Hi, we keep hearing from people who grill kebabs on a plain charcoal trough and are tired of turning them by hand. I'd like a rotisserie frame that sits on the trough, turns ten skewers together at 2 to 8 rpm and runs off a USB power bank. No floor, no heater: the trough brings the fire. The cook must be able to take out any one skewer by hand while the others keep turning.

It has to fit what people already own. The troughs are 480 mm long inside and anywhere from 170 to 300 mm wide inside, with a flat rim. One frame must suit them all and not slide off, and it should stand on a table for loading. The skewers are 3.5 mm wire with a flat blade at the point, 40 mm long, 5 mm wide and 1.5 to 2 mm thick. Reckon on 250 g of food on each, sweeping a 35 mm circle, with its weight up to 10 mm off the skewer, and all ten lopsided at once on a bad day. Somebody will also tug a stuck skewer with 25 N. Some power banks only promise 0.5 A at 5 V from their USB-A socket. It lives outdoors over glowing charcoal, with fat dripping. Keep it under 2.5 kg without skewers. It ships assembled in a carton 600 x 300 x 100 mm inside.

We'll make 20,000 a year. We're a sheet-metal stamping shop. Assembly is by hand with screwdrivers and an arbor press, with no welding, and any tool we cut has to serve three seasons.

## Design

**What the trough and the food ask for**

Ten skewers share a 480 mm trough. With food sweeping 35 mm, the pitch can be at most (480 - 35) / 9 = 49 mm. I take 48 mm, which leaves 13 mm between neighbours.

A lopsided skewer needs 0.25 kg x 9.81 x 10 mm = 25 N mm. Ten in phase need 245 N mm, before friction. A cook who tugs a stuck skewer will brace a hand on the far rail, so the 25 N also squeezes the frame. From an end skewer, 25 x 467 / 502 = 23 N of it goes through one side. I also assume that the plate facing the charcoal runs up to 150 K hotter than the one in front.

**One frame for every width**

The frame is a rectangle: a gear case in front, a notched rail behind, and sides that change length. Overlapping flat strips would be simplest. But a 62 x 0.8 mm strip reaching out 300 mm yields at only 6 N sideways (6 x 300 x 0.4 / 2.65 = 270 MPa, against about 260 for the sheet). So each side is a pair of nested channels. The outer one is 64 mm high with lips that hold the inner one in, and there is 0.3 mm of play above and below.

The lower edges of gear wall and rail are 469 mm long and drop inside the rim, while the case's lower flange and a ledge on the rail rest on it. Measured over these feet, the frame spans 164 to 304 mm. At the widest setting 39 mm of channel still overlap. Both feet end 43 mm below the sockets, so the frame stands level on a table.

An M5 wing screw and a plate nut clamp each side. Finger torque of about 0.5 N m gives 500 / (0.2 x 5) = 500 N. Even at a greasy friction of 0.1, that holds 50 N against the 23 N. The ends of the slot stop the travel both ways.

The rail gets too hot for the bracing hand. So a phenolic grip, 120 x 24 x 18 mm, stands outside it on two 12 mm spacers. That puts the palm 30 mm from the steel, and the grip's screw heads lie 12 mm deep. Its top is 18 mm below the notches, out of the skewers' way.

**Turning ten skewers from one motor**

A chain run straight past ten sprockets barely touches the eight in the middle, so it would need idlers and a tensioner. Small gears with idlers between them would turn every skewer the same way, but they need 19 wheels and 18 meshes. The food does not care which way it turns. Ten equal gears that mesh directly need nine meshes, and neighbours turn opposite ways.

The pitch fixes the gear: module 2, 24 teeth, 48 mm pitch diameter. The motor's 780 N mm puts 780 / 24 = 33 N on a tooth, which is little for a 5 mm face. The coarse tooth is there to tolerate loose bearings. Backlash is 0.35 mm at nominal centres, and 0.13 to 0.57 mm over the bearings' play.

The motor drives the sixth wheel, so no socket is more than five meshes away. I estimate that 365 of 780 N mm reach the far socket. From an end wheel, nine meshes would leave about a quarter.

**Wheels between a hot plate and a cool one**

A one-piece steel wheel would run dry on hot stainless and could gall. So each wheel is two pieces. A brass hub runs dry in the hot wall, in a drawn collar that makes the bearing 2 mm long. An oiled sintered gear runs with its stub in the cool cover. Both journals are 12 mm in 12.3 mm holes.

At 150 K the wall grows 10.4e-6 x 150 x 216 = 0.34 mm at the end sockets. A close middle tab locates cover to wall, so growth spreads both ways. The two journals absorb 0.3 mm of it. The rest, with the tab's 0.1 mm, skews the end wheels by about 0.6 degrees. End float of 0.4 mm between the shoulders allows 1.4.

**Gripping a flat blade that slopes**

The hub's throat has flats 3 mm apart. A 2 mm blade sloping at 6 degrees needs 2.6 mm. Ahead of the throat, an 8 mm round chamber gives the point room. The notches lie 14 mm above the sockets, so skewers slope down to their points by 3 to 6 degrees and stay seated. Open notches let the cook draw any skewer back and lift it out. A solid floor in the gear stops the point and keeps fat from the motor.

**Hanging the motor on thin sheet**

The bought gear motor is rated 5 V, 2.5 W, 2.5 rpm and 0.78 N m. It stands on two brass posts that leave a 10 mm air gap to the case. They are 57 mm apart, so the reaction is 780 / 57 = 14 N each. The lower post screws into a spacer that ties cover to wall. The upper one sits at the sixth gear's tip circle, so its stud is only 4 mm long and ends 2 mm short of the teeth. The shaft fits loosely in a pocket in the gear's stub and carries torque only. All ten gears have the pocket, so one tool makes them all.

**Making it with dies, a brake and bought hardware**

The five long sheet designs are 0.8 mm stainless 430, pierced and mostly folded in dies. Flat 0.8 mm holds barely one M4 thread, so tapped collars give 1.8 mm. Gear wall and rail are hemmed along both long edges. The outer side's flanges are folded on the brake under a gooseneck, because a lipped channel would lock onto a die. Both sides are symmetrical, so one tool serves left and right.

At 200,000 a year, gears are pressed and sintered and hubs cold formed from wire. The motor cap is moulded in polypropylene with a straight pull. Clamp nuts are stamped from 1.5 mm stainless.

Bought in are 23 equal M4 x 6 pan screws, seven spacers, two posts, two M5 x 16 wing screws, one tapping screw, a cable tie, a twist tie for the lead, the grip, neutral-cure silicone, and the motor with its USB lead soldered on.

**Order on the bench**

1. Press a hub into each gear.
2. Screw spacers and outer sides to the gear wall.
3. Set in the ten wheels, lower the cover over the stubs and fit the face screws.
4. Fit the motor posts and check that the row turns freely.
5. Screw the grip and the inner sides to the rail, slide the sides in and fit nuts and wing screws.
6. Tie the lead, which comes soldered to the motor, screw on the cap, then fit the motor through the cap's notches and close the upper one round the lead with silicone.

**Check against the brief**

- Ten skewers, 35 mm sweep: met, 48 mm pitch.
- Speed: 2.5 rpm nominal lies within 2 to 8, but the speed with ten lopsided skewers and the limiter at 0.4 A isn't shown. It has to be worked out from the motor's curve.
- One skewer out while the rest turn: met, a 22 mm pull clears the socket and the notch is open above.
- Troughs 170 to 300 mm wide and 480 mm long: met, feet span 164 to 304 mm and are 469 mm long. Not sliding off: met, they drop 10 mm inside the rim.
- Standing on a table: met, both feet end level and nothing reaches lower.
- Skewers: met for both thicknesses, but the blade has 24 to 37 degrees of free turn, so lopsided food will flop over. That stays open: the throat must come closer to the 2.6 mm that the slope needs, but even 2.6 mm leaves 14 to 26 degrees, so the buyer must still be asked whether that will do.
- 25 N mm on all ten sockets: to be tested. With a 4 rpm motor of 0.49 N m I estimate 32 N mm each with oiled gears, but 21 if the oil is lost, which is too little. So the motor is geared down to 2.5 rpm, which gives 21 x 4 / 2.5 = 34 N mm without oil, and at most 34 x 0.8 = 27 if the limiter in the lead holds the current a fifth under 0.5 A. The motor's no-load current takes more off, which must be worked out before release. That is why its gearbox is rated 0.49 x 4 / 2.5 = 0.78 N m.
- 25 N tug: to be tested. I estimate that an end hub gives up to 1.5 mm, with at least 2 mm of tooth face still in mesh. The bracing hand has the grip outside the rail; how warm that gets is to be tested too.
- 0.5 A at 5 V: met up to rated torque, but with no margin (2.5 / 5 = 0.5 A). A starting or stalled motor would draw more, and there is no clutch or fuse. So a limiter in the lead's plug holds the motor to 0.5 A and switches off a lasting stall. Starting ten lopsided skewers on it from a weak power bank is to be tested.
- Mass under 2.5 kg: met, about 2.1 kg (sheet 0.2 m² x 0.8 mm x 7.7 g/cm³ = 1.2, wheels 0.55, the rest 0.3).
- Carton: met, 527 x 278 x 83 mm closed up, once the lead's coil and plug are laid down beside the motor. As drawn, the coil stands about 115 mm high and the plug reaches about 122 mm out in front of the case.
- Heat, fat and weather: to be tested. The plastic cap sits close to a hot case. Its upper notch would let rain in, so a bead of neutral-cure silicone closes it round the lead once the motor screw is in. Silicone hardly sticks to polypropylene, so the bead is pressed in against the steel gearbox can, which it does stick to, and laps over the notch's edges outside. The bead isn't in the model yet. Whether it stays tight is to be tested too.
- 20,000 a year: not shown, the bench time per frame has to be measured. Hand assembly, no welding: met. The motor comes with its lead soldered on, and a socket screwdriver turns the hexagon posts, so the bench needs no iron or spanner. The silicone adds a hand-held tube to the screwdrivers and the press. Tool life over three seasons: to be tested.

Two more weak spots are mine. The corners are single 0.8 mm folds and begin to bend at about 50 N against the width stop. A sideways knock on the motor bends the cover at an estimated 40 N close to the gearbox, but at only about 15 N at the cap's outer end. I reckon with a 30 N knock there, so the cover fails it and needs a doubling plate under the posts before release.

design.py (build123d, millimetres) builds the pieces and their assembly, and ends with product, the parts list, where each made piece names the folder of its shop programs. Its other words: bodies: what moves as one, the first standing still; joins: how the copies of a body hold; joints: a tree, each at 0 in the pose drawn; after: joints that move first; holds_by: the pair that keeps a setting, or hand, or load; stops: copies that meet at the end of a range; couples: gears, screws, belts and cables; cables: drawn only; order: each copy with the way it comes from, and how far; show: about six seconds of the product at work; comes_out: pulls right out; in_place: wound, tied or threaded where it sits; carries: the load of its use; yearly: how many are made in a year; spec: the ratings, loads, sizes and flows of such a product.

FILE: design.py
"""Ten-skewer rotisserie frame: a USB gear motor turns a row of sockets, and the sides telescope to suit the grill."""
from math import acos, atan2, copysign, cos, degrees, radians, tan

from build123d import *


# Sheet; heights are measured from the line of the sockets
T, R = 0.8, 1.2  # thickness, inside radius
BEND = R + T
AXIS = 43  # sockets above the floor
THREAD, CLEAR_HOLE = 4, 4.5  # M4 pan screws throughout
SCREW_L, SCREW_PITCH, HEAD_D, HEAD_H = 6, 0.7, 8, 3.1
COLLAR_H = 1  # tapped collars, drawn from the sheet, take the corner screws and the upper motor post
CORNER_R, NICK = 2, 0.4  # outer corners, and the sharpest that a punch has
HEM_R, HEM_L = 0.8, 4.5
HEM_BEND = HEM_R + T
FOOT_L = 469  # the lower edges of wall and rail drop inside the grill's rim

# Gear case
LENGTH, COVER_H = 500, 66
COUNT, PITCH = 10, 48
SOCKET_X = [(i - (COUNT - 1) / 2) * PITCH for i in range(COUNT)]
DRIVEN = 5  # the motor turns the sixth wheel
BEARING_D, BEARING_H = 12.3, 1.2  # the wall's holes are drawn into smooth collars
SPACER_L, SPACER_AF = 12, 7
FACE_SCREWS = [(x, z) for x in (-3 * PITCH, 3 * PITCH) for z in (-21, 21)]
WALL_Y = T + SPACER_L
COVER_DEPTH = WALL_Y - 0.1  # the flanges stop a hot wall before it can pinch the hubs
# three tabs of the lower flange set the cover's bearings to the wall's
KEY_W, KEY_END, KEY_Z, KEY_SLOT = 10, WALL_Y + 2, (T - COVER_H) / 2, 1.2
KEYS = [(-4 * PITCH, 0.6), (0, 0.1), (4 * PITCH, 0.6)]  # place and play along the row: the wall grows from the middle one
WALL_TOP, WALL_CORNER_R = 39.5, 3  # the round corners end under the hem
TAB_X, TAB_H, TAB_END = 251, 52, 1.2  # the wall's end tabs
SIDE_SCREW_Y, SCREW_Z = 5.5, (-13, 13)

# Sides
SIDE_H, SIDE_L, FLANGE, LIP = 64, 198, 16.3, 5
TONGUE_H, TONGUE_L = 57, WALL_Y + T + 0.3  # the web runs on to the wall's tab; the flanges end behind the wall
PLAY = 0.3  # between the flanges of the nested channels
INNER_H, INNER_L, INNER_FLANGE = SIDE_H - 2 * (T + PLAY), 170, 14
END_TAB_H, END_TAB_SCREW = 56, 9.5  # the screws are measured from the outside of the web
WIDTH, WIDTH_MIN, WIDTH_MAX = 215, 160, 300  # clear between the gear wall and the rail's foot
CLAMP_Y, CLAMP_D, CLAMP_L, CLAMP_PITCH, SLOT_W = 180, 5, 16, 0.8, 5.5
NUT_T, NUT_W, NUT_COLLAR_H = 1.5, 13, 1.5  # plate nut with a tapped collar
NOSE_W, NOSE_L, NOSE_X = 4.5, 4, NUT_W / 2 + 2 * NUT_T  # the nut's nose passes both webs and stays keyed for five turns
NOSE_HOLE_L, NOSE_HOLE_Y = 3, CLAMP_Y - NOSE_X + 1

# Notched rail
RAIL_L, LEDGE = 497, 15
RAIL_TOP = SIDE_H / 2 - LIP - 1  # kept low to pass under the lips at the narrowest setting
NOTCH_W, NOTCH_DEPTH = 8, 12  # the notches lie above the sockets: a slope of 3 to 6 degrees keeps each point on its socket's floor
RAIL_Y = WALL_Y + T + WIDTH + LEDGE
RAIL_SCREWS = [(s * (TAB_X - END_TAB_SCREW), z) for s in (-1, 1) for z in SCREW_Z]
GRIP_L, GRIP_H, GRIP_T, GRIP_R = 120, 24, 18, 3  # for the hand that braces the hot rail
GRIP_FLOOR, GRIP_BORE_D = 2.5, 9  # deep bores keep the screw heads from the palm
GRIP_Y, GRIP_Z = RAIL_Y + T + SPACER_L, -16  # outside the rail and below the skewers
GRIP_SCREWS = [(s * PITCH, GRIP_Z) for s in (-1, 1)]
SLOT_L = WIDTH_MAX - WIDTH_MIN + CLAMP_D / 2 + NOSE_X  # its ends stop against the clamp screw and the nut's nose
SLOT_Y = CLAMP_Y + CLAMP_D / 2 - SLOT_L / 2 - (RAIL_Y + T - WIDTH + WIDTH_MIN)  # its middle, from the inner side's end tab

# Wheels: a gear with a stub in front, and a socket hub pressed into its back; their z runs from the cover's face into the case
HUB_D, HUB_OUT, HUB_CHAMFER = 12, 4, 0.6
BORE_D, BORE_AF, BORE_END = 8, 5.5, 2  # blind pocket in the stub, on the sixth wheel for the motor's shaft
END_FLOAT = 0.4
BARREL_D, BARREL_Z, GEAR_Z, GEAR_T = 17, T + END_FLOAT / 2, 6, 5
SEAT_D, SEAT_GRIP, SEAT_FLOOR, SEAT_Z = 13.5, 0.08, 4, 4.5  # knurled seat; its floor stops the skewer's point and keeps fat from the motor
THRUST_D, THRUST_END, HUB_IN = 15.5, WALL_Y - END_FLOAT / 2, 26
# the throat drives flat skewers 3.5 to 7 wide and 1.5 to 2 thick, which are no pieces of the frame;
# the round chamber ahead of it lets their points slope, and drains through it twice a turn
THROAT_AF, THROAT_Z = 3, 19
FUNNEL = [(THROAT_AF / 2 - 0.05, 22), (4.75, HUB_IN)]  # leads the point in
KNURL_R, GEAR_END = (SEAT_D + SEAT_GRIP) / 2, GEAR_Z + GEAR_T
HUB_OUTLINE = [(BORE_D / 2, THROAT_Z), (BORE_D / 2, SEAT_Z), (KNURL_R - HUB_CHAMFER, SEAT_Z), (KNURL_R, SEAT_Z + HUB_CHAMFER),
               (KNURL_R, GEAR_END), (THRUST_D / 2, GEAR_END), (THRUST_D / 2, THRUST_END), (HUB_D / 2, THRUST_END),
               (HUB_D / 2, HUB_IN - HUB_CHAMFER), (HUB_D / 2 - HUB_CHAMFER, HUB_IN)]

# Teeth and spokes
TEETH, PRESSURE_ANGLE, BACKLASH = 24, 20, 0.35
MODULE = PITCH / TEETH
ROOT_R, TIP_R = PITCH / 2 - 1.25 * MODULE, PITCH / 2 + MODULE
ROOT_FILLET, TIP_FILLET = 0.6, 0.4
SPOKES, SPOKE_W, NAVE_R, RIM_R, WINDOW_FILLET = 5, 2.5, 10.5, 19, 1.5
TEETH_TURNED = [9, 10, 5, 1, 7, 0, 4, 3, 2, 5]

# Motor and cap; their z runs from the face that bears on the posts outward
SHAFT_OFFSET = 16
MOTOR_X = SOCKET_X[DRIVEN] - SHAFT_OFFSET
POST_L, POST_AF = 10, 6
POST_STUD = 4  # short, so that the sixth gear's teeth pass behind the upper stud
EAR_T, EAR_R, EAR_HOLE = 1, 3.9, 4.3
POST_HOLE, SPARE_HOLE = (8.5, 27), (1, 28.5)  # from the motor's centre; the lower ear lies opposite
EAR_CORNERS = [(13, 31), (-3.5, 32.5)]
POSTS = [(MOTOR_X + s * POST_HOLE[0], s * POST_HOLE[1]) for s in (-1, 1)]
SPACERS = FACE_SCREWS + POSTS[:1]  # the lower post screws into a fifth spacer, which ties the middle of the case
CAN_D, CAN_L = 48, 12
MOTOR_D, MOTOR_END, MOTOR_OFFSET, TAG_PITCH, TAG_L = 24.4, 43, -6, 16, 3
SHAFT_D, SHAFT_AF, SHAFT_L, JOURNAL_L, BOSS_D, BOSS_L = 7, 5, 11, 10, 11, 3
CAP_D, CAP_L, CAP_WALL, CAP_R, DRAFT = 52, 47, 1.7, 4, 1
CAP_NOTCH_W, CAP_NOTCH_L, NOTCH_DRAFT = 6, 15, 3  # both clear a screw; the upper passes the lead, the lower drains
NOTCH_ANGLE = -degrees(atan2(*POST_HOLE))
LUG_AT, LUG_D, LUG_H, LUG_HOLE = (-SPARE_HOLE[0], -SPARE_HOLE[1]), 6, 9, 2.3  # screwed to the lower ear's spare hole
LUG_SCREW_D, LUG_SCREW_L, LUG_HEAD_D, LUG_HEAD_H = 2.9, 9.5, 5.5, 2.4

# Lead
LEAD_D = 3
SHELL = (12, 4.5, 15)  # USB-A plug shell, 12 of it enters the socket
PLUG_W, PLUG_H, PLUG_L, NECK_L = 16, 8, 22, 18
PLUG_AT, PLUG_TURN = (98, -106, PLUG_H / 2), 10
LEAD_R, LEAD_ANGLE = (MOTOR_D + LEAD_D) / 2, 45  # where it lies along the motor
TIE_Z, TIE_W, TIE_T = 27, 2.5, 1
TWIST_AT, TWIST_WAY, TWIST_R = (69, -35, 57), (5, -2, -4), 6.5
HANK = [(22, -26, 75), (33, -26, 77), (47, -28, 73), (68, -34, 59),
        (89, -42, 55), (105, -47, 45), (98, -50, 39), (83, -47, 44), (68, -39, 56),
        (45, -38, 67), (26, -34, 76), (20, -30, 87), (28, -27, 93), (48, -32, 81), (70, -37, 59),
        (90, -41, 47), (114, -44, 38), (122, -48, 29), (113, -51, 23), (93, -47, 32), (67, -37, 54),
        (43, -31, 70), (25, -22, 93), (23, -16, 108), (33, -14, 113), (48, -21, 95), (71, -34, 60),
        (94, -46, 40), (112, -53, 22), (108, -57, 13), (92, -53, 23), (68, -35, 55),
        (43, -21, 83), (31, -15, 99), (35, -13, 104), (44, -19, 90), (69, -32, 57),
        (95, -43, 32), (109, -51, 11), (103, -54, 2), (88, -50, 14), (71, -31, 57),
        (64, -18, 82), (56, -11, 99), (47, -9, 104), (41, -12, 96), (51, -20, 76), (66, -33, 53),
        (78, -47, 33), (86, -56, 13)]

UP = (Align.CENTER, Align.CENTER, Align.MIN)
DOWN = (Align.CENTER, Align.CENTER, Align.MAX)
FRONT, BACK, LEFT, RIGHT = (0, -1, 0), (0, 1, 0), (-1, 0, 0), (1, 0, 0)
ENDS = ((-1, LEFT), (1, RIGHT))


def folded(*points, t=T, r=R):
    """Section of folded sheet, from the corners of its middle line."""
    with BuildSketch() as section:
        with BuildLine():
            FilletPolyline(*points, radius=r + t / 2)
        trace(line_width=t)
    return section.sketch


def hem(y, edge, side):
    """Section of an open hem: the sheet's middle lies at y, ends at the height edge and returns on that side."""
    up, r = copysign(1, edge), HEM_R + T / 2
    z, back = edge - up * HEM_BEND, y + 2 * side * r
    with BuildSketch() as section:
        with BuildLine():
            ThreePointArc((y, z), (y + side * r, z + up * r), (back, z))
            Line((back, z), (back, edge - up * HEM_L))
        trace(line_width=T)
    return section.sketch


def collars(places, way, d, height, t=T):
    """Holes with collars, drawn from the sheet's face at these places."""
    with Locations([Plane(place, z_dir=way) for place in places]):
        Cylinder((d + t) / 2, height, align=UP)
        with Locations((0, 0, -t)):
            Cylinder(d / 2, t + height, align=UP, mode=Mode.SUBTRACT)


def hexagon(across_flats):
    return RegularPolygon(across_flats / 2, 6, major_radius=False, mode=Mode.PRIVATE)


def double_d(diameter, across_flats):
    with BuildSketch() as section:
        Circle(diameter / 2)
        Rectangle(2 * diameter, across_flats, mode=Mode.INTERSECT)
    return section.sketch


def make_gear_cover():
    z, y = (COVER_H - T) / 2, T / 2
    with BuildPart() as cover:
        with BuildSketch(Plane.YZ):
            add(folded((COVER_DEPTH, -z), (y, -z), (y, z), (COVER_DEPTH, z)))
        extrude(amount=LENGTH / 2, both=True)
        with Locations([(x, COVER_DEPTH, KEY_Z) for x, _ in KEYS]):
            Box(KEY_W, KEY_END - COVER_DEPTH, T, align=(Align.CENTER, Align.MIN, Align.CENTER))
        fillet(cover.edges().filter_by(Axis.Z).group_by(Axis.Y)[-1], T)
        with BuildSketch(Plane.XZ):
            with GridLocations(PITCH, 0, COUNT, 1):
                Circle(BEARING_D / 2)
            with Locations(SPACERS):
                Circle(CLEAR_HOLE / 2)
        extrude(amount=-T, mode=Mode.SUBTRACT)
        collars([(x, T, z) for x, z in POSTS[1:]], BACK, THREAD, COLLAR_H)
    return cover.part


def make_gear_wall():
    x, y, end = TAB_X - T / 2, WALL_Y + T / 2, TAB_X - BEND
    with BuildPart() as wall:
        with BuildSketch(Plane.XZ.offset(-WALL_Y)):
            with Locations((0, -SIDE_H / 2)):
                RectangleRounded(2 * end, SIDE_H / 2 + WALL_TOP - HEM_BEND, WALL_CORNER_R, align=(Align.CENTER, Align.MIN))
            Rectangle(FOOT_L, AXIS - HEM_BEND, align=(Align.CENTER, Align.MAX))
        extrude(amount=-T)
        with BuildSketch():
            add(folded((-x, TAB_END), (-x, y), (x, y), (x, TAB_END)))
        extrude(amount=TAB_H / 2, both=True)
        fillet(wall.edges().filter_by(Axis.X).group_by(Axis.Y)[0], CORNER_R)
        for edge, half in ((WALL_TOP, end - WALL_CORNER_R), (-AXIS, FOOT_L / 2)):  # hemmed toward the fire
            with BuildSketch(Plane.YZ):
                add(hem(y, edge, 1))
            extrude(amount=half, both=True)
        with BuildSketch(Plane.XZ.offset(-WALL_Y)):
            with Locations(SPACERS):
                Circle(CLEAR_HOLE / 2)
            for key_x, play in KEYS:
                with Locations((key_x, KEY_Z)):
                    RectangleRounded(KEY_W + 2 * play, KEY_SLOT, (KEY_SLOT - T) / 2)
        extrude(amount=-T, mode=Mode.SUBTRACT)
        collars([(socket_x, WALL_Y + T, 0) for socket_x in SOCKET_X], BACK, BEARING_D, BEARING_H)
        for s, way in ENDS:
            collars([(s * (T - TAB_X), SIDE_SCREW_Y, z) for z in SCREW_Z], way, THREAD, COLLAR_H)
    return wall.part


def make_outer_side():
    """Lipped channel, the same left and right; x = 0 is the outside of the web."""
    x, z, lip = FLANGE - T / 2, (SIDE_H - T) / 2, SIDE_H / 2 - LIP
    with BuildPart() as side:
        with BuildSketch(Plane.XZ.offset(-TONGUE_L)):
            add(folded((x, -lip), (x, -z), (T / 2, -z), (T / 2, z), (x, z), (x, lip)))
        extrude(amount=TONGUE_L - SIDE_L)
        with BuildSketch(Plane.YZ):
            RectangleRounded(SIDE_L / 2, TONGUE_H, CORNER_R, align=(Align.MIN, Align.CENTER))
        extrude(amount=T)
        with BuildSketch(Plane.YZ):
            with Locations([(SIDE_SCREW_Y, z) for z in SCREW_Z]):
                Circle(CLEAR_HOLE / 2)
            with Locations((CLAMP_Y, 0)):
                Circle(SLOT_W / 2)
            with Locations((NOSE_HOLE_Y, 0)):
                RectangleRounded(NOSE_HOLE_L, SLOT_W, NICK)
        extrude(amount=T, mode=Mode.SUBTRACT)
    return side.part


def make_inner_side():
    """Slotted channel, the same left and right; y = 0 is the face of the end tab that carries the rail."""
    z = (INNER_H - T) / 2
    with BuildPart() as side:
        with BuildSketch(Plane.XZ.offset(R)):
            add(folded((INNER_FLANGE, -z), (T / 2, -z), (T / 2, z), (INNER_FLANGE, z)))
        extrude(amount=INNER_L - R)
        with BuildSketch():
            add(folded((T / 2, -INNER_L), (T / 2, T / 2), (INNER_FLANGE, T / 2)))
        extrude(amount=END_TAB_H / 2, both=True)
        fillet(side.edges().group_by(Axis.X)[-1].filter_by(lambda edge: edge.length < 2 * T), CORNER_R)
        with BuildSketch(Plane.YZ):
            with Locations((SLOT_Y, 0)):
                RectangleRounded(SLOT_L, SLOT_W, NICK)
        extrude(amount=T, mode=Mode.SUBTRACT)
        collars([(END_TAB_SCREW, T, z) for z in SCREW_Z], BACK, THREAD, COLLAR_H)
    return side.part


def make_notched_rail():
    """y = 0 is the face toward the fire; the ledge rests on the grill's rim and the foot drops inside it."""
    ledge, foot, hem_z = (T - SIDE_H) / 2, T / 2 - LEDGE, RAIL_TOP - HEM_BEND
    with BuildPart() as rail:
        with BuildSketch(Plane.YZ):
            add(folded((foot, HEM_BEND - AXIS), (foot, ledge), (T / 2, ledge), (T / 2, hem_z)))
            add(hem(foot, -AXIS, 1))  # turned back under the ledge
        extrude(amount=FOOT_L / 2, both=True)
        with BuildSketch(Plane.YZ):  # the ends pass between the lips of the outer sides
            Polygon((0, -RAIL_TOP), (T, -RAIL_TOP), (T, hem_z), (0, hem_z), align=None)
            add(hem(T / 2, RAIL_TOP, -1))
        extrude(amount=RAIL_L / 2, both=True)
        with BuildSketch(Plane.XZ):
            with Locations([(x, RAIL_TOP) for x in SOCKET_X]):
                SlotOverall(2 * NOTCH_DEPTH, NOTCH_W, rotation=90)
            with Locations(RAIL_SCREWS + GRIP_SCREWS):
                Circle(CLEAR_HOLE / 2)
        extrude(amount=LEDGE, both=True, mode=Mode.SUBTRACT)
    return rail.part


def make_rail_grip():
    """z = 0 stands on the spacers."""
    with BuildPart() as grip:
        with BuildSketch():
            RectangleRounded(GRIP_L, GRIP_H, 2 * GRIP_R)
        extrude(amount=GRIP_T)
        fillet(grip.edges().group_by(Axis.Z)[-1], GRIP_R)
        with Locations([(x, 0, 0) for x, _ in GRIP_SCREWS]):
            Cylinder(CLEAR_HOLE / 2, GRIP_T, align=UP, mode=Mode.SUBTRACT)
        with Locations([(x, 0, GRIP_FLOOR) for x, _ in GRIP_SCREWS]):
            Cylinder(GRIP_BORE_D / 2, GRIP_T, align=UP, mode=Mode.SUBTRACT)
    return grip.part


def flank():
    """Radius and half angle of a tooth at the root, base, pitch and tip circles."""
    base = PITCH / 2 * cos(radians(PRESSURE_ANGLE))

    def involute(r):
        angle = acos(min(1, base / r))
        return degrees(tan(angle) - angle)

    half = 90 / TEETH - degrees(BACKLASH / 2 / PITCH) + involute(PITCH / 2)
    return [(r, half - involute(r)) for r in (ROOT_R, base, PITCH / 2, TIP_R)]


def gear_outline():
    left, right = [[Vector(r, 0).rotate(Axis.Z, s * a) for r, a in flank()] for s in (1, -1)]
    with BuildSketch() as tooth:
        with BuildLine():
            Polyline(left[1], (0, 0), right[1])
            ThreePointArc(*right[1:])
            RadiusArc(left[3], right[3], TIP_R)
            ThreePointArc(*left[1:])
        make_face()
        fillet(tooth.vertices().group_by(Axis.X)[-1], TIP_FILLET)
    with BuildSketch() as wheel:
        Circle(ROOT_R)
        with PolarLocations(0, TEETH):
            add(tooth.sketch)
        fillet([v for v in wheel.vertices() if abs(Vector(v).length - ROOT_R) < 0.01], ROOT_FILLET)
    return wheel.sketch


def gear_windows():
    with BuildSketch() as windows:
        Circle(RIM_R)
        Circle(NAVE_R, mode=Mode.SUBTRACT)
        with PolarLocations(RIM_R, SPOKES):
            Rectangle(2 * RIM_R, SPOKE_W, mode=Mode.SUBTRACT)
        fillet(windows.vertices(), WINDOW_FILLET)
    return windows.sketch


def make_gear():
    """Sintered and oiled: the stub runs in the cool cover."""
    land, rise = HUB_CHAMFER / 3, 2 * HUB_CHAMFER / 3  # the chamfer ends in a flat
    with BuildPart() as gear:
        with BuildSketch(Plane.XY.offset(GEAR_Z)):
            add(gear_outline())
            add(gear_windows(), mode=Mode.SUBTRACT)
        extrude(amount=GEAR_T)
        with BuildSketch(Plane.XZ):
            Polygon((0, -HUB_OUT), (HUB_D / 2 - HUB_CHAMFER, -HUB_OUT), (HUB_D / 2 - land, rise - HUB_OUT), (HUB_D / 2, rise - HUB_OUT),
                    (HUB_D / 2, BARREL_Z), (BARREL_D / 2, BARREL_Z), (BARREL_D / 2, GEAR_Z), (0, GEAR_Z), align=None)
        revolve(axis=Axis.Z)
        with BuildSketch(Plane.XY.offset(-HUB_OUT)):
            add(double_d(BORE_D, BORE_AF))
        extrude(amount=HUB_OUT + BORE_END, mode=Mode.SUBTRACT)
        with Locations((0, 0, SEAT_FLOOR)):
            Cylinder(SEAT_D / 2, GEAR_END - SEAT_FLOOR, align=UP, mode=Mode.SUBTRACT)
    return gear.part


def make_socket_hub():
    """Brass, which runs dry in the hot stainless wall without galling."""
    with BuildPart() as hub:
        with BuildSketch(Plane.XZ):
            Polygon(*HUB_OUTLINE, *FUNNEL[::-1], (FUNNEL[0][0], THROAT_Z), align=None)
        revolve(axis=Axis.Z)
        with BuildSketch(Plane.XY.offset(THROAT_Z)):
            add(double_d(BORE_D, THROAT_AF))
        extrude(amount=HUB_IN - THROAT_Z, mode=Mode.SUBTRACT)
    return hub.part


def cap_notches():
    """A bar across the cap's rim, through both motor screws."""
    with BuildPart() as notches:
        with BuildSketch(Plane.XZ.rotated((0, 0, NOTCH_ANGLE))) as notch:
            Trapezoid(CAP_NOTCH_W + 2 * CAP_NOTCH_L * tan(radians(NOTCH_DRAFT)), CAP_NOTCH_L, 90 - NOTCH_DRAFT,
                      align=(Align.CENTER, Align.MIN))
            fillet(notch.vertices().group_by(Axis.Y)[-1], 1)
        extrude(amount=CAP_D, both=True)
    return notches.part


def make_motor_cap():
    """z = 0 is the rim, which rests on the motor's ears; the mouth slips over the gearbox can."""
    with BuildPart() as cap:
        with BuildSketch():
            Circle(CAP_D / 2)
        extrude(amount=CAP_L, taper=DRAFT)
        fillet(cap.edges().sort_by(Axis.Z)[-1], CAP_R)
        offset(amount=-CAP_WALL, openings=cap.faces().sort_by(Axis.Z)[0])
        with BuildSketch():
            with Locations(LUG_AT):
                Circle(LUG_D / 2)
                Rectangle(LUG_D - 2, LUG_D / 2 + 0.5, align=(Align.CENTER, Align.MIN))
                Circle(LUG_HOLE / 2, mode=Mode.SUBTRACT)
        extrude(amount=LUG_H, taper=DRAFT)
        add(cap_notches(), mode=Mode.SUBTRACT)
    return cap.part

def make_gear_motor():
    with BuildPart() as motor:
        with BuildSketch() as plate:
            with PolarLocations(0, 2):
                Polygon(*EAR_CORNERS, *[(x, 0) for x, _ in EAR_CORNERS[::-1]], align=None)
            fillet([v for v in plate.vertices() if v.Y ** 2 > 1], EAR_R)
            with PolarLocations(0, 2), Locations(POST_HOLE, SPARE_HOLE):
                Circle(EAR_HOLE / 2, mode=Mode.SUBTRACT)
        extrude(amount=EAR_T)
        Cylinder(CAN_D / 2, CAN_L, align=UP)
        with Locations((MOTOR_OFFSET, 0)):
            Cylinder(MOTOR_D / 2, MOTOR_END - 2 * TAG_L, align=UP)
            with GridLocations(0, TAG_PITCH, 1, 2):
                Box(2, 0.5, MOTOR_END - TAG_L, align=UP)
        with Locations((SHAFT_OFFSET, 0)):
            Cylinder(BOSS_D / 2, BOSS_L, align=DOWN)
            Cylinder(SHAFT_D / 2 + 0.03, JOURNAL_L + 0.1, mode=Mode.SUBTRACT)
    return motor.part


def make_motor_shaft():
    with BuildPart() as shaft:
        Cylinder(SHAFT_D / 2, JOURNAL_L)
        with BuildSketch():
            add(double_d(SHAFT_D, SHAFT_AF))
        extrude(amount=-SHAFT_L)
        chamfer(shaft.edges().group_by(Axis.Z)[0], 0.4)
    return shaft.part


def make_pan_screw():
    with BuildPart() as screw:
        Cylinder(HEAD_D / 2, HEAD_H, align=UP)
        fillet(screw.edges().sort_by(Axis.Z)[-1], 1.8)
        Cylinder(THREAD / 2, SCREW_L, align=DOWN)
        with BuildSketch(Plane.XZ, Plane.YZ):
            Polygon((-2.2, HEAD_H), (-0.6, 0.8), (0.6, 0.8), (2.2, HEAD_H), align=None)
        extrude(amount=0.5, both=True, mode=Mode.SUBTRACT)
    return screw.part


def make_cap_screw():
    with BuildPart() as screw:
        Cylinder(LUG_HEAD_D / 2, LUG_HEAD_H, align=UP)
        fillet(screw.edges().sort_by(Axis.Z)[-1], 1.2)
        Cylinder(LUG_SCREW_D / 2, LUG_SCREW_L, align=DOWN)
    return screw.part


def make_spacer():
    with BuildPart() as spacer:
        with BuildSketch():
            add(hexagon(SPACER_AF))
            Circle(THREAD / 2, mode=Mode.SUBTRACT)
        extrude(amount=SPACER_L)
    return spacer.part


def make_motor_post():
    with BuildPart() as post:
        with BuildSketch():
            add(hexagon(POST_AF))
        extrude(amount=POST_L)
        Cylinder(THREAD / 2, POST_STUD, align=DOWN)
        with Locations((0, 0, POST_L)):
            Cylinder(THREAD / 2, SCREW_L + 1, align=DOWN, mode=Mode.SUBTRACT)
    return post.part

def make_wing_screw():
    with BuildPart() as screw:
        Cone(5, 4, 6.5, align=UP)  # the head is outside the frame
        with BuildSketch(Plane.XZ) as wings:
            Polygon((-4, 1), (4, 1), (13.5, 7), (10, 13), (3, 6), (-3, 6), (-10, 13), (-13.5, 7), align=None)
            fillet([v for v in wings.vertices() if abs(v.X) > 9], 2.5)
        extrude(amount=1, both=True)
        Cylinder(CLAMP_D / 2, CLAMP_L, align=DOWN)
    return screw.part


def make_clamp_nut():
    """z = 0 bears on the inner side's web."""
    x = NUT_T / 2 - NOSE_X
    with BuildPart() as nut:
        with BuildSketch():
            RectangleRounded(NUT_W, NUT_W, CORNER_R)
        extrude(amount=NUT_T)
        with BuildSketch(Plane.XZ):
            add(folded((0, NUT_T / 2), (x, NUT_T / 2), (x, -NOSE_L), t=NUT_T, r=NUT_T))
        extrude(amount=NOSE_W / 2, both=True)
        collars([(0, 0, NUT_T)], (0, 0, 1), CLAMP_D, NUT_COLLAR_H, NUT_T)
    return nut.part


def make_plug_body():
    """The lead leaves toward +y."""
    with BuildPart() as body:
        with BuildSketch():
            w = PLUG_W / 2
            Polygon((-w, 0), (w, 0), (w, PLUG_L - 2), (5, PLUG_L + 1), (5, PLUG_L + 7), (3, PLUG_L + 9),
                    (-3, PLUG_L + 9), (-5, PLUG_L + 7), (-5, PLUG_L + 1), (-w, PLUG_L - 2), align=None)
        extrude(amount=PLUG_H / 2, both=True)
        chamfer(body.edges().filter_by(Plane.XY), 1)
        with Locations((0, PLUG_L / 2 - 1, PLUG_H / 2), (0, PLUG_L / 2 - 1, -PLUG_H / 2)):
            Box(PLUG_W - 5, PLUG_L - 8, 0.6, mode=Mode.SUBTRACT)
            with Locations((0, PLUG_L / 2 - 1)), GridLocations(5, 0, 2, 1):
                Cylinder(1, 2, mode=Mode.SUBTRACT)
        with Locations(Plane((0, PLUG_L, 0), z_dir=(0, 1, 0))):
            Cylinder(2.3, NECK_L, align=UP)
            with Locations([(0, 0, NECK_L - 2.5 * i) for i in range(4)]):
                Cylinder(3, 1.5, align=DOWN)
    return body.part


def make_plug_shell():
    w, h, length = SHELL
    with BuildPart() as shell:
        with BuildSketch(Plane.XZ):
            RectangleRounded(w, h, 0.5)
        extrude(amount=length)
        with BuildSketch(Plane.XZ.offset(length)):
            with Locations((0, -0.95)):
                Rectangle(w - 0.6, 2)
        extrude(amount=-9, mode=Mode.SUBTRACT)
        with Locations([(x, 6.2 - length, z) for x in (-3, 3) for z in (-h / 2, h / 2)]):
            Box(2.5, 2, 0.8, mode=Mode.SUBTRACT)
    return shell.part


def make_cable_tie():
    with BuildPart() as tie:  # straps the lead to the motor inside the cap
        with BuildSketch():
            with BuildLine():
                CenterArc((0, 0), MOTOR_D / 2, 0, 360)
                CenterArc((LEAD_R, 0), LEAD_D / 2, 0, 360)
            loop = make_hull()
            offset(amount=TIE_T)
            add(loop, mode=Mode.SUBTRACT)
        extrude(amount=TIE_W / 2, both=True)
        with Locations((0, MOTOR_D / 2 + TIE_T / 2)):
            Box(4, 3.5, 4, align=(Align.CENTER, Align.MIN, Align.CENTER))
    return tie.part


def facing(x, y, z, way, turn=0):
    """Place on the frame, z from the sockets' line; the piece's own z points along way."""
    return Location(Plane((x, y, AXIS + z), x_dir=(0, 1, 0) if way[0] else (1, 0, 0), z_dir=way)) * Rot(0, 0, turn)


def both_sides(x, y):
    return [Pos(-x, y, AXIS), Pos(x, y, AXIS) * Rot(0, 180, 0)]


TURNS = [-(n + i % 2 / 2) * 360 / TEETH for i, n in enumerate(TEETH_TURNED)]
MOTOR = facing(MOTOR_X, -POST_L, 0, FRONT)
PLUG = Pos(PLUG_AT) * Rot(0, 0, PLUG_TURN)
TIE = MOTOR * Pos(MOTOR_OFFSET, 0, TIE_Z) * Rot(0, 0, LEAD_ANGLE)

if __name__ == "__main__":
    hub, gear, screw = make_socket_hub(), make_gear(), make_pan_screw()
    outer, inner, spacer, post = make_outer_side(), make_inner_side(), make_spacer(), make_motor_post()
    wing, nut = make_wing_screw(), make_clamp_nut()
    assembly = Compound(children=[
        Pos(0, 0, AXIS) * make_gear_wall(),  # Gear wall-1
        Pos(0, 0, AXIS) * make_gear_cover(),  # Gear cover-1
        *[facing(x, T, z, BACK) * spacer for x, z in SPACERS],  # Spacer
        *[facing(x, 0, 0, BACK, a) * hub for x, a in zip(SOCKET_X, TURNS)],  # Socket hub
        *[facing(x, 0, 0, BACK, a) * gear for x, a in zip(SOCKET_X, TURNS)],  # Gear
        *[place * outer for place in both_sides(TAB_X + T, 0)],  # Outer side
        *[place * inner for place in both_sides(TAB_X, RAIL_Y + T)],  # Inner side
        Pos(0, RAIL_Y, AXIS) * make_notched_rail(),  # Notched rail-1
        *[facing(x, WALL_Y + T, z, BACK) * screw for x, z in SPACERS],  # Pan screw
        *[facing(x, 0, z, FRONT) * screw for x, z in FACE_SCREWS],  # Pan screw
        *[facing(s * (TAB_X + T), SIDE_SCREW_Y, z, way) * screw for s, way in ENDS for z in SCREW_Z],  # Pan screw
        *[facing(x, RAIL_Y, z, FRONT) * screw for x, z in RAIL_SCREWS],  # Pan screw
        *[facing(x, -POST_L - EAR_T, z, FRONT) * screw for x, z in POSTS],  # Pan screw
        *[facing(x, RAIL_Y + T, z, BACK) * spacer for x, z in GRIP_SCREWS],  # Spacer
        facing(0, GRIP_Y, GRIP_Z, BACK) * make_rail_grip(),  # Rail grip-1
        *[facing(x, RAIL_Y, z, FRONT) * screw for x, z in GRIP_SCREWS],  # Pan screw
        *[facing(x, GRIP_Y + GRIP_FLOOR, z, BACK) * screw for x, z in GRIP_SCREWS],  # Pan screw
        *[facing(s * (TAB_X + T), CLAMP_Y, 0, way) * wing for s, way in ENDS],  # Wing screw
        *[facing(s * (TAB_X - T), CLAMP_Y, 0, (-s, 0, 0)) * nut for s in (-1, 1)],  # Clamp nut
        *[facing(x, 0, z, FRONT) * post for x, z in POSTS],  # Motor post
        MOTOR * make_gear_motor(),  # Gear motor-1
        MOTOR * Pos(SHAFT_OFFSET, 0) * Rot(0, 0, -TURNS[DRIVEN]) * make_motor_shaft(),  # Motor shaft-1
        MOTOR * Pos(0, 0, EAR_T) * make_motor_cap(),  # Motor cap-1
        MOTOR * Pos(LUG_AT) * Rot(180, 0, 0) * make_cap_screw(),  # Cap screw-1
        TIE * make_cable_tie(),  # Cable tie-1
        PLUG * make_plug_body(),  # Plug body-1
        PLUG * make_plug_shell(),  # Plug shell-1
    ])


def cable(diameter, finish, places):
    """A cable on the frame that runs smoothly through the places."""
    p = [place.position for place in places]
    ways = [((b - a).normalized() if b != a else Vector()) for a, b in zip([p[0]] + p, p + [p[-1]])]
    return {"d": diameter, "finish": finish,
            "through": [["frame", list(at), list((a + b).normalized())] for at, a, b in zip(p, ways, ways[1:])]}


def put(name, numbers, way, travel):
    return {"put": [f"{name}-{n}" for n in numbers], "from": list(way), "travel": travel}


def thread(male, d, pitch, z0, z1):
    return {"male": male, "d": d, "pitch": pitch, "from": [0, 0, z0], "to": [0, 0, z1]}


WHEELS = range(1, COUNT + 1)
STEEL = {"material": "stainless steel 430", "finish": "polished stainless steel"}  # bright-annealed as bought
MOTOR_UNIT = "DC gear motor 5 V 2.5 W, 2.5 rpm, 0.78 Nm, with suppression capacitor, USB lead soldered on"
LEAD_UNIT = "USB-A plug moulded on a two-core lead, 5 V, with a limiter in the plug: 0.4 to 0.5 A, off at a lasting stall"
CLAMPS = [(n, {"at": [s * TAB_X, CLAMP_Y, AXIS], "axis": list(way)}) for n, (s, way) in enumerate(ENDS, 1)]
SCREW_OUT = 360 * (CLAMP_L - 2 * T) / CLAMP_PITCH
LEAD = [TIE * Pos(LEAD_R, 0, TIE_W * 2), TIE * Pos(LEAD_R, 0, -TIE_W * 2),
        MOTOR * Rot(0, 0, NOTCH_ANGLE) * Pos(0, CAN_D / 2 + 1, (CAN_L + EAR_T + CAP_NOTCH_L) / 2), *[Pos(point) for point in HANK],
        PLUG * Pos(0, PLUG_L + NECK_L + 3), PLUG * Pos(0, PLUG_L + NECK_L)]
CORES = [[LEAD[0], TIE * Pos(LEAD_R - 2, 0, MOTOR_END - TIE_Z - TAG_L),
          MOTOR * Pos(MOTOR_OFFSET, s * TAG_PITCH / 2, MOTOR_END - TAG_L)] for s in (1, -1)]
TWIST = [Location(Plane(TWIST_AT, z_dir=TWIST_WAY)) * Rot(0, 0, 60 * i) * Pos(TWIST_R, 0, i / 4 - 1.5) for i in range(13)]

product = {
    "name": "Ten-skewer rotisserie grill frame with USB motor",
    "yearly": 20000,
    "pieces": {
        "Gear wall": {"folder": "gear_wall", **STEEL},
        "Gear cover": {"folder": "gear_cover", **STEEL},
        "Outer side": {"folder": "outer_side", **STEEL},
        "Inner side": {"folder": "inner_side", **STEEL},
        "Notched rail": {"folder": "notched_rail", **STEEL},
        "Clamp nut": {"folder": "clamp_nut", "material": "stainless steel 430", "finish": "stainless steel",
                      "threads": [thread(False, CLAMP_D, CLAMP_PITCH, 0, NUT_T + NUT_COLLAR_H)]},
        "Gear": {"folder": "gear", "material": "sintered stainless steel", "finish": "stainless steel"},
        "Socket hub": {"folder": "socket_hub", "material": "brass C260", "finish": "brass"},
        "Motor cap": {"folder": "motor_cap", "material": "PP", "finish": "#f0f1fa plastic"},
        "Pan screw": {"bought": f"ISO7045 M{THREAD}x{SCREW_L}", "material": "stainless steel 304", "finish": "stainless steel"},
        "Cap screw": {"bought": f"TAPPING {LUG_SCREW_D}x{LUG_SCREW_L}", "material": "stainless steel 304", "finish": "stainless steel"},
        "Spacer": {"bought": "hexagon spacer M4 x 12, tapped through", "material": "stainless steel 303", "finish": "stainless steel",
                   "threads": [thread(False, THREAD, SCREW_PITCH, 0, SPACER_L)]},
        "Motor post": {"bought": f"hexagon standoff M{THREAD} x {POST_L} + {POST_STUD}, male and female", "material": "brass C360", "finish": "brass",
                       "threads": [thread(True, THREAD, SCREW_PITCH, 0, -POST_STUD), thread(False, THREAD, SCREW_PITCH, POST_L, POST_L - SCREW_L - 1)]},
        "Wing screw": {"bought": "wing screw DIN 316 M5x16", "material": "stainless steel 304", "finish": "stainless steel",
                       "threads": [thread(True, CLAMP_D, CLAMP_PITCH, 0, -CLAMP_L)]},
        "Gear motor": {"bought": MOTOR_UNIT, "material": "steel", "finish": "zinc steel", "grams": 90},
        "Motor shaft": {"bought": MOTOR_UNIT, "material": "steel", "finish": "steel", "grams": 5},
        "Plug body": {"bought": LEAD_UNIT, "material": "PVC", "finish": "black plastic", "grams": 5},
        "Plug shell": {"bought": LEAD_UNIT, "material": "steel", "finish": "nickel", "grams": 2},
        "Cable tie": {"bought": "cable tie 2.5 x 150", "material": "PA6", "finish": "black plastic"},
        "Rail grip": {"bought": f"phenolic bar {GRIP_L} x {GRIP_H} x {GRIP_T}, heat-resistant, rounded and drilled",
                      "material": "phenolic", "finish": "black plastic", "grams": 68},
    },
    "bodies": {
        "frame": ["Gear wall-1"],
        "rail": ["Notched rail-1", "Inner side-1", "Inner side-2", *[f"Pan screw-{n}" for n in range(14, 18)],
                 "Rail grip-1", "Spacer-6", "Spacer-7", *[f"Pan screw-{n}" for n in range(20, 24)]],
        **{f"wing {n}": [f"Wing screw-{n}"] for n in (1, 2)},
        **{f"nut {n}": [f"Clamp nut-{n}"] for n in (1, 2)},
        **{f"wheel {n}": [f"Socket hub-{n}", f"Gear-{n}"] for n in WHEELS},
        "shaft": ["Motor shaft-1"],
    },
    "joins": [*[[f"Socket hub-{n}", f"Gear-{n}", "press"] for n in WHEELS],
              ["Cable tie-1", "Gear motor-1", "tie"]],  # a ratchet strap round motor and lead
    "joints": [
        {"name": "motor", "type": "hinge", "on": "frame", "moves": "shaft", "at": [SOCKET_X[DRIVEN], -POST_L, AXIS], "axis": list(BACK)},
        *[{"name": f"socket {n}", "type": "hinge", "on": "frame", "moves": f"wheel {n}", "at": [x, 0, AXIS], "axis": list(BACK)}
          for n, x in zip(WHEELS, SOCKET_X)],
        *[{"name": f"nut {n}", "type": "slide", "on": "frame", "moves": f"nut {n}", **line, "range": [-CLAMP_PITCH, 0],
           "after": {f"clamp {n}": 360}} for n, line in CLAMPS],  # once slack, the nut floats with its screw, but its nose keeps it from turning
        *[{"name": f"clamp {n}", "type": "screw", "on": f"nut {n}", "moves": f"wing {n}", **line,
           "pitch": CLAMP_PITCH, "range": [0, SCREW_OUT], "comes_out": True} for n, line in CLAMPS],
        {"name": "width", "type": "slide", "on": "frame", "moves": "rail", "at": [0, CLAMP_Y, AXIS], "axis": list(BACK),
         "range": [WIDTH_MIN - WIDTH, WIDTH_MAX - WIDTH], "after": {"clamp 1": 360, "clamp 2": 360},
         "holds_by": ["Inner side-1", "Outer side-1"]},  # the right pair is clamped alike
    ],
    "stops": [*[{"joint": "width", "at": w - WIDTH, "between": [f"Inner side-{n}", f"{stop}-{n}"]}
                for w, stop in ((WIDTH_MIN, "Wing screw"), (WIDTH_MAX, "Clamp nut")) for n in (1, 2)],
              *[{"joint": f"nut {n}", "at": at, "between": [f"{piece}-{n}", f"{web}-{n}"]}
                for at, piece, web in ((0, "Clamp nut", "Inner side"), (-CLAMP_PITCH, "Wing screw", "Outer side")) for n in (1, 2)]],
    "couples": [
        # no teeth here: the shaft's two flats drive the bore's, with 6 degrees of play each way
        {"follows": f"socket {DRIVEN + 1}", "drive": "motor", "ratio": 1, "between": [f"Gear-{DRIVEN + 1}", "Motor shaft-1"]},
        *[{"follows": f"socket {n}", "drive": f"socket {m}", "ratio": -1, "between": [f"Gear-{n}", f"Gear-{m}"]}
          for n, m in [(n, n + 1) for n in range(DRIVEN, 0, -1)] + [(n + 1, n) for n in range(DRIVEN + 1, COUNT)]],
    ],
    # the lead's two cores are soldered to the motor's tags
    "cables": [cable(LEAD_D, "black plastic", LEAD), cable(1.2, "red plastic", CORES[0]), cable(1.2, "black plastic", CORES[1]),
               cable(1.4, "black plastic", TWIST)],  # the last is the hank's twist tie and carries no current
    "order": [
        {"put": ["Gear wall-1"]},
        put("Spacer", range(1, 6), FRONT, 20),
        put("Pan screw", range(1, 6), BACK, 15),
        put("Outer side", [1], LEFT, 25),
        put("Outer side", [2], RIGHT, 25),
        put("Pan screw", [10, 11], LEFT, 15),
        put("Pan screw", [12, 13], RIGHT, 15),
        *[step for n in WHEELS for step in (
            {"group": f"wheel {n}", "steps": [{"put": [f"Gear-{n}"]}, put("Socket hub", [n], BACK, 15)]},
            {"put": [f"@wheel {n}"], "from": list(FRONT), "travel": 30})],
        put("Gear cover", [1], FRONT, 30),
        put("Pan screw", range(6, 10), FRONT, 15),
        put("Motor post", [1, 2], FRONT, 15),
        {"group": "rear", "steps": [{"put": ["Notched rail-1"]}, put("Spacer", [6, 7], BACK, 20), put("Pan screw", [20, 21], FRONT, 15),
                                    put("Rail grip", [1], BACK, 25), put("Pan screw", [22, 23], BACK, 25),
                                    put("Inner side", [1], LEFT, 25), put("Inner side", [2], RIGHT, 25),
                                    put("Pan screw", range(14, 18), FRONT, 15)]},
        {"put": ["@rear"], "from": list(BACK), "travel": INNER_L},
        put("Clamp nut", [1], RIGHT, 25),
        put("Clamp nut", [2], LEFT, 25),
        put("Wing screw", [1], LEFT, 25),
        put("Wing screw", [2], RIGHT, 25),
        {"group": "drive", "steps": [{"put": ["Gear motor-1", "Motor shaft-1"]}, {"put": ["Cable tie-1"], "in_place": "tied"},
                                     put("Motor cap", [1], FRONT, 50), put("Cap screw", [1], BACK, 15)]},
        {"put": ["@drive"], "from": list(FRONT), "travel": 25},
        *[{"put": [f"Pan screw-{n}"], "path": [[0, -SCREW_L - 0.5, 0], [x - MOTOR_X, 0, z]]}  # in through the cap's notches
          for n, (x, z) in enumerate(POSTS, 18)],
        {"put": ["Plug body-1", "Plug shell-1"], "from": [0, 0, 1], "travel": 20},
    ],
    "show": [
        {"move": {"clamp 1": 360, "clamp 2": 360}, "seconds": 0.5},
        {"move": {"width": WIDTH_MAX - WIDTH}, "seconds": 1},
        {"move": {"width": 0}, "seconds": 1},
        {"move": {"clamp 1": 0, "clamp 2": 0}, "seconds": 0.5},
        {"move": {"motor": 720}, "seconds": 4, "steady": True},
    ],
    "carries": [{"on": ["Notched rail-1", *[f"Socket hub-{n}" for n in WHEELS]], "newtons": 30}],
    "spec": {"volts": 5, "watts": 2.5, "use": "outdoor",
             "loads": [{"on": "Gear motor-1", "newtons": 30, "way": list(RIGHT), "at": [MOTOR_X, -POST_L - CAP_L, AXIS]},  # a knock
                       {"on": "Gear wall-1", "newtons": 30, "way": list(BACK), "at": [0, WALL_Y, AXIS]}],  # a stuck skewer pulled out
             "work": [{"drive": "motor", "by": "motor", "out": "socket 1", "travel": 360,
                       "newtons": 365, "rated": 780}]},
}
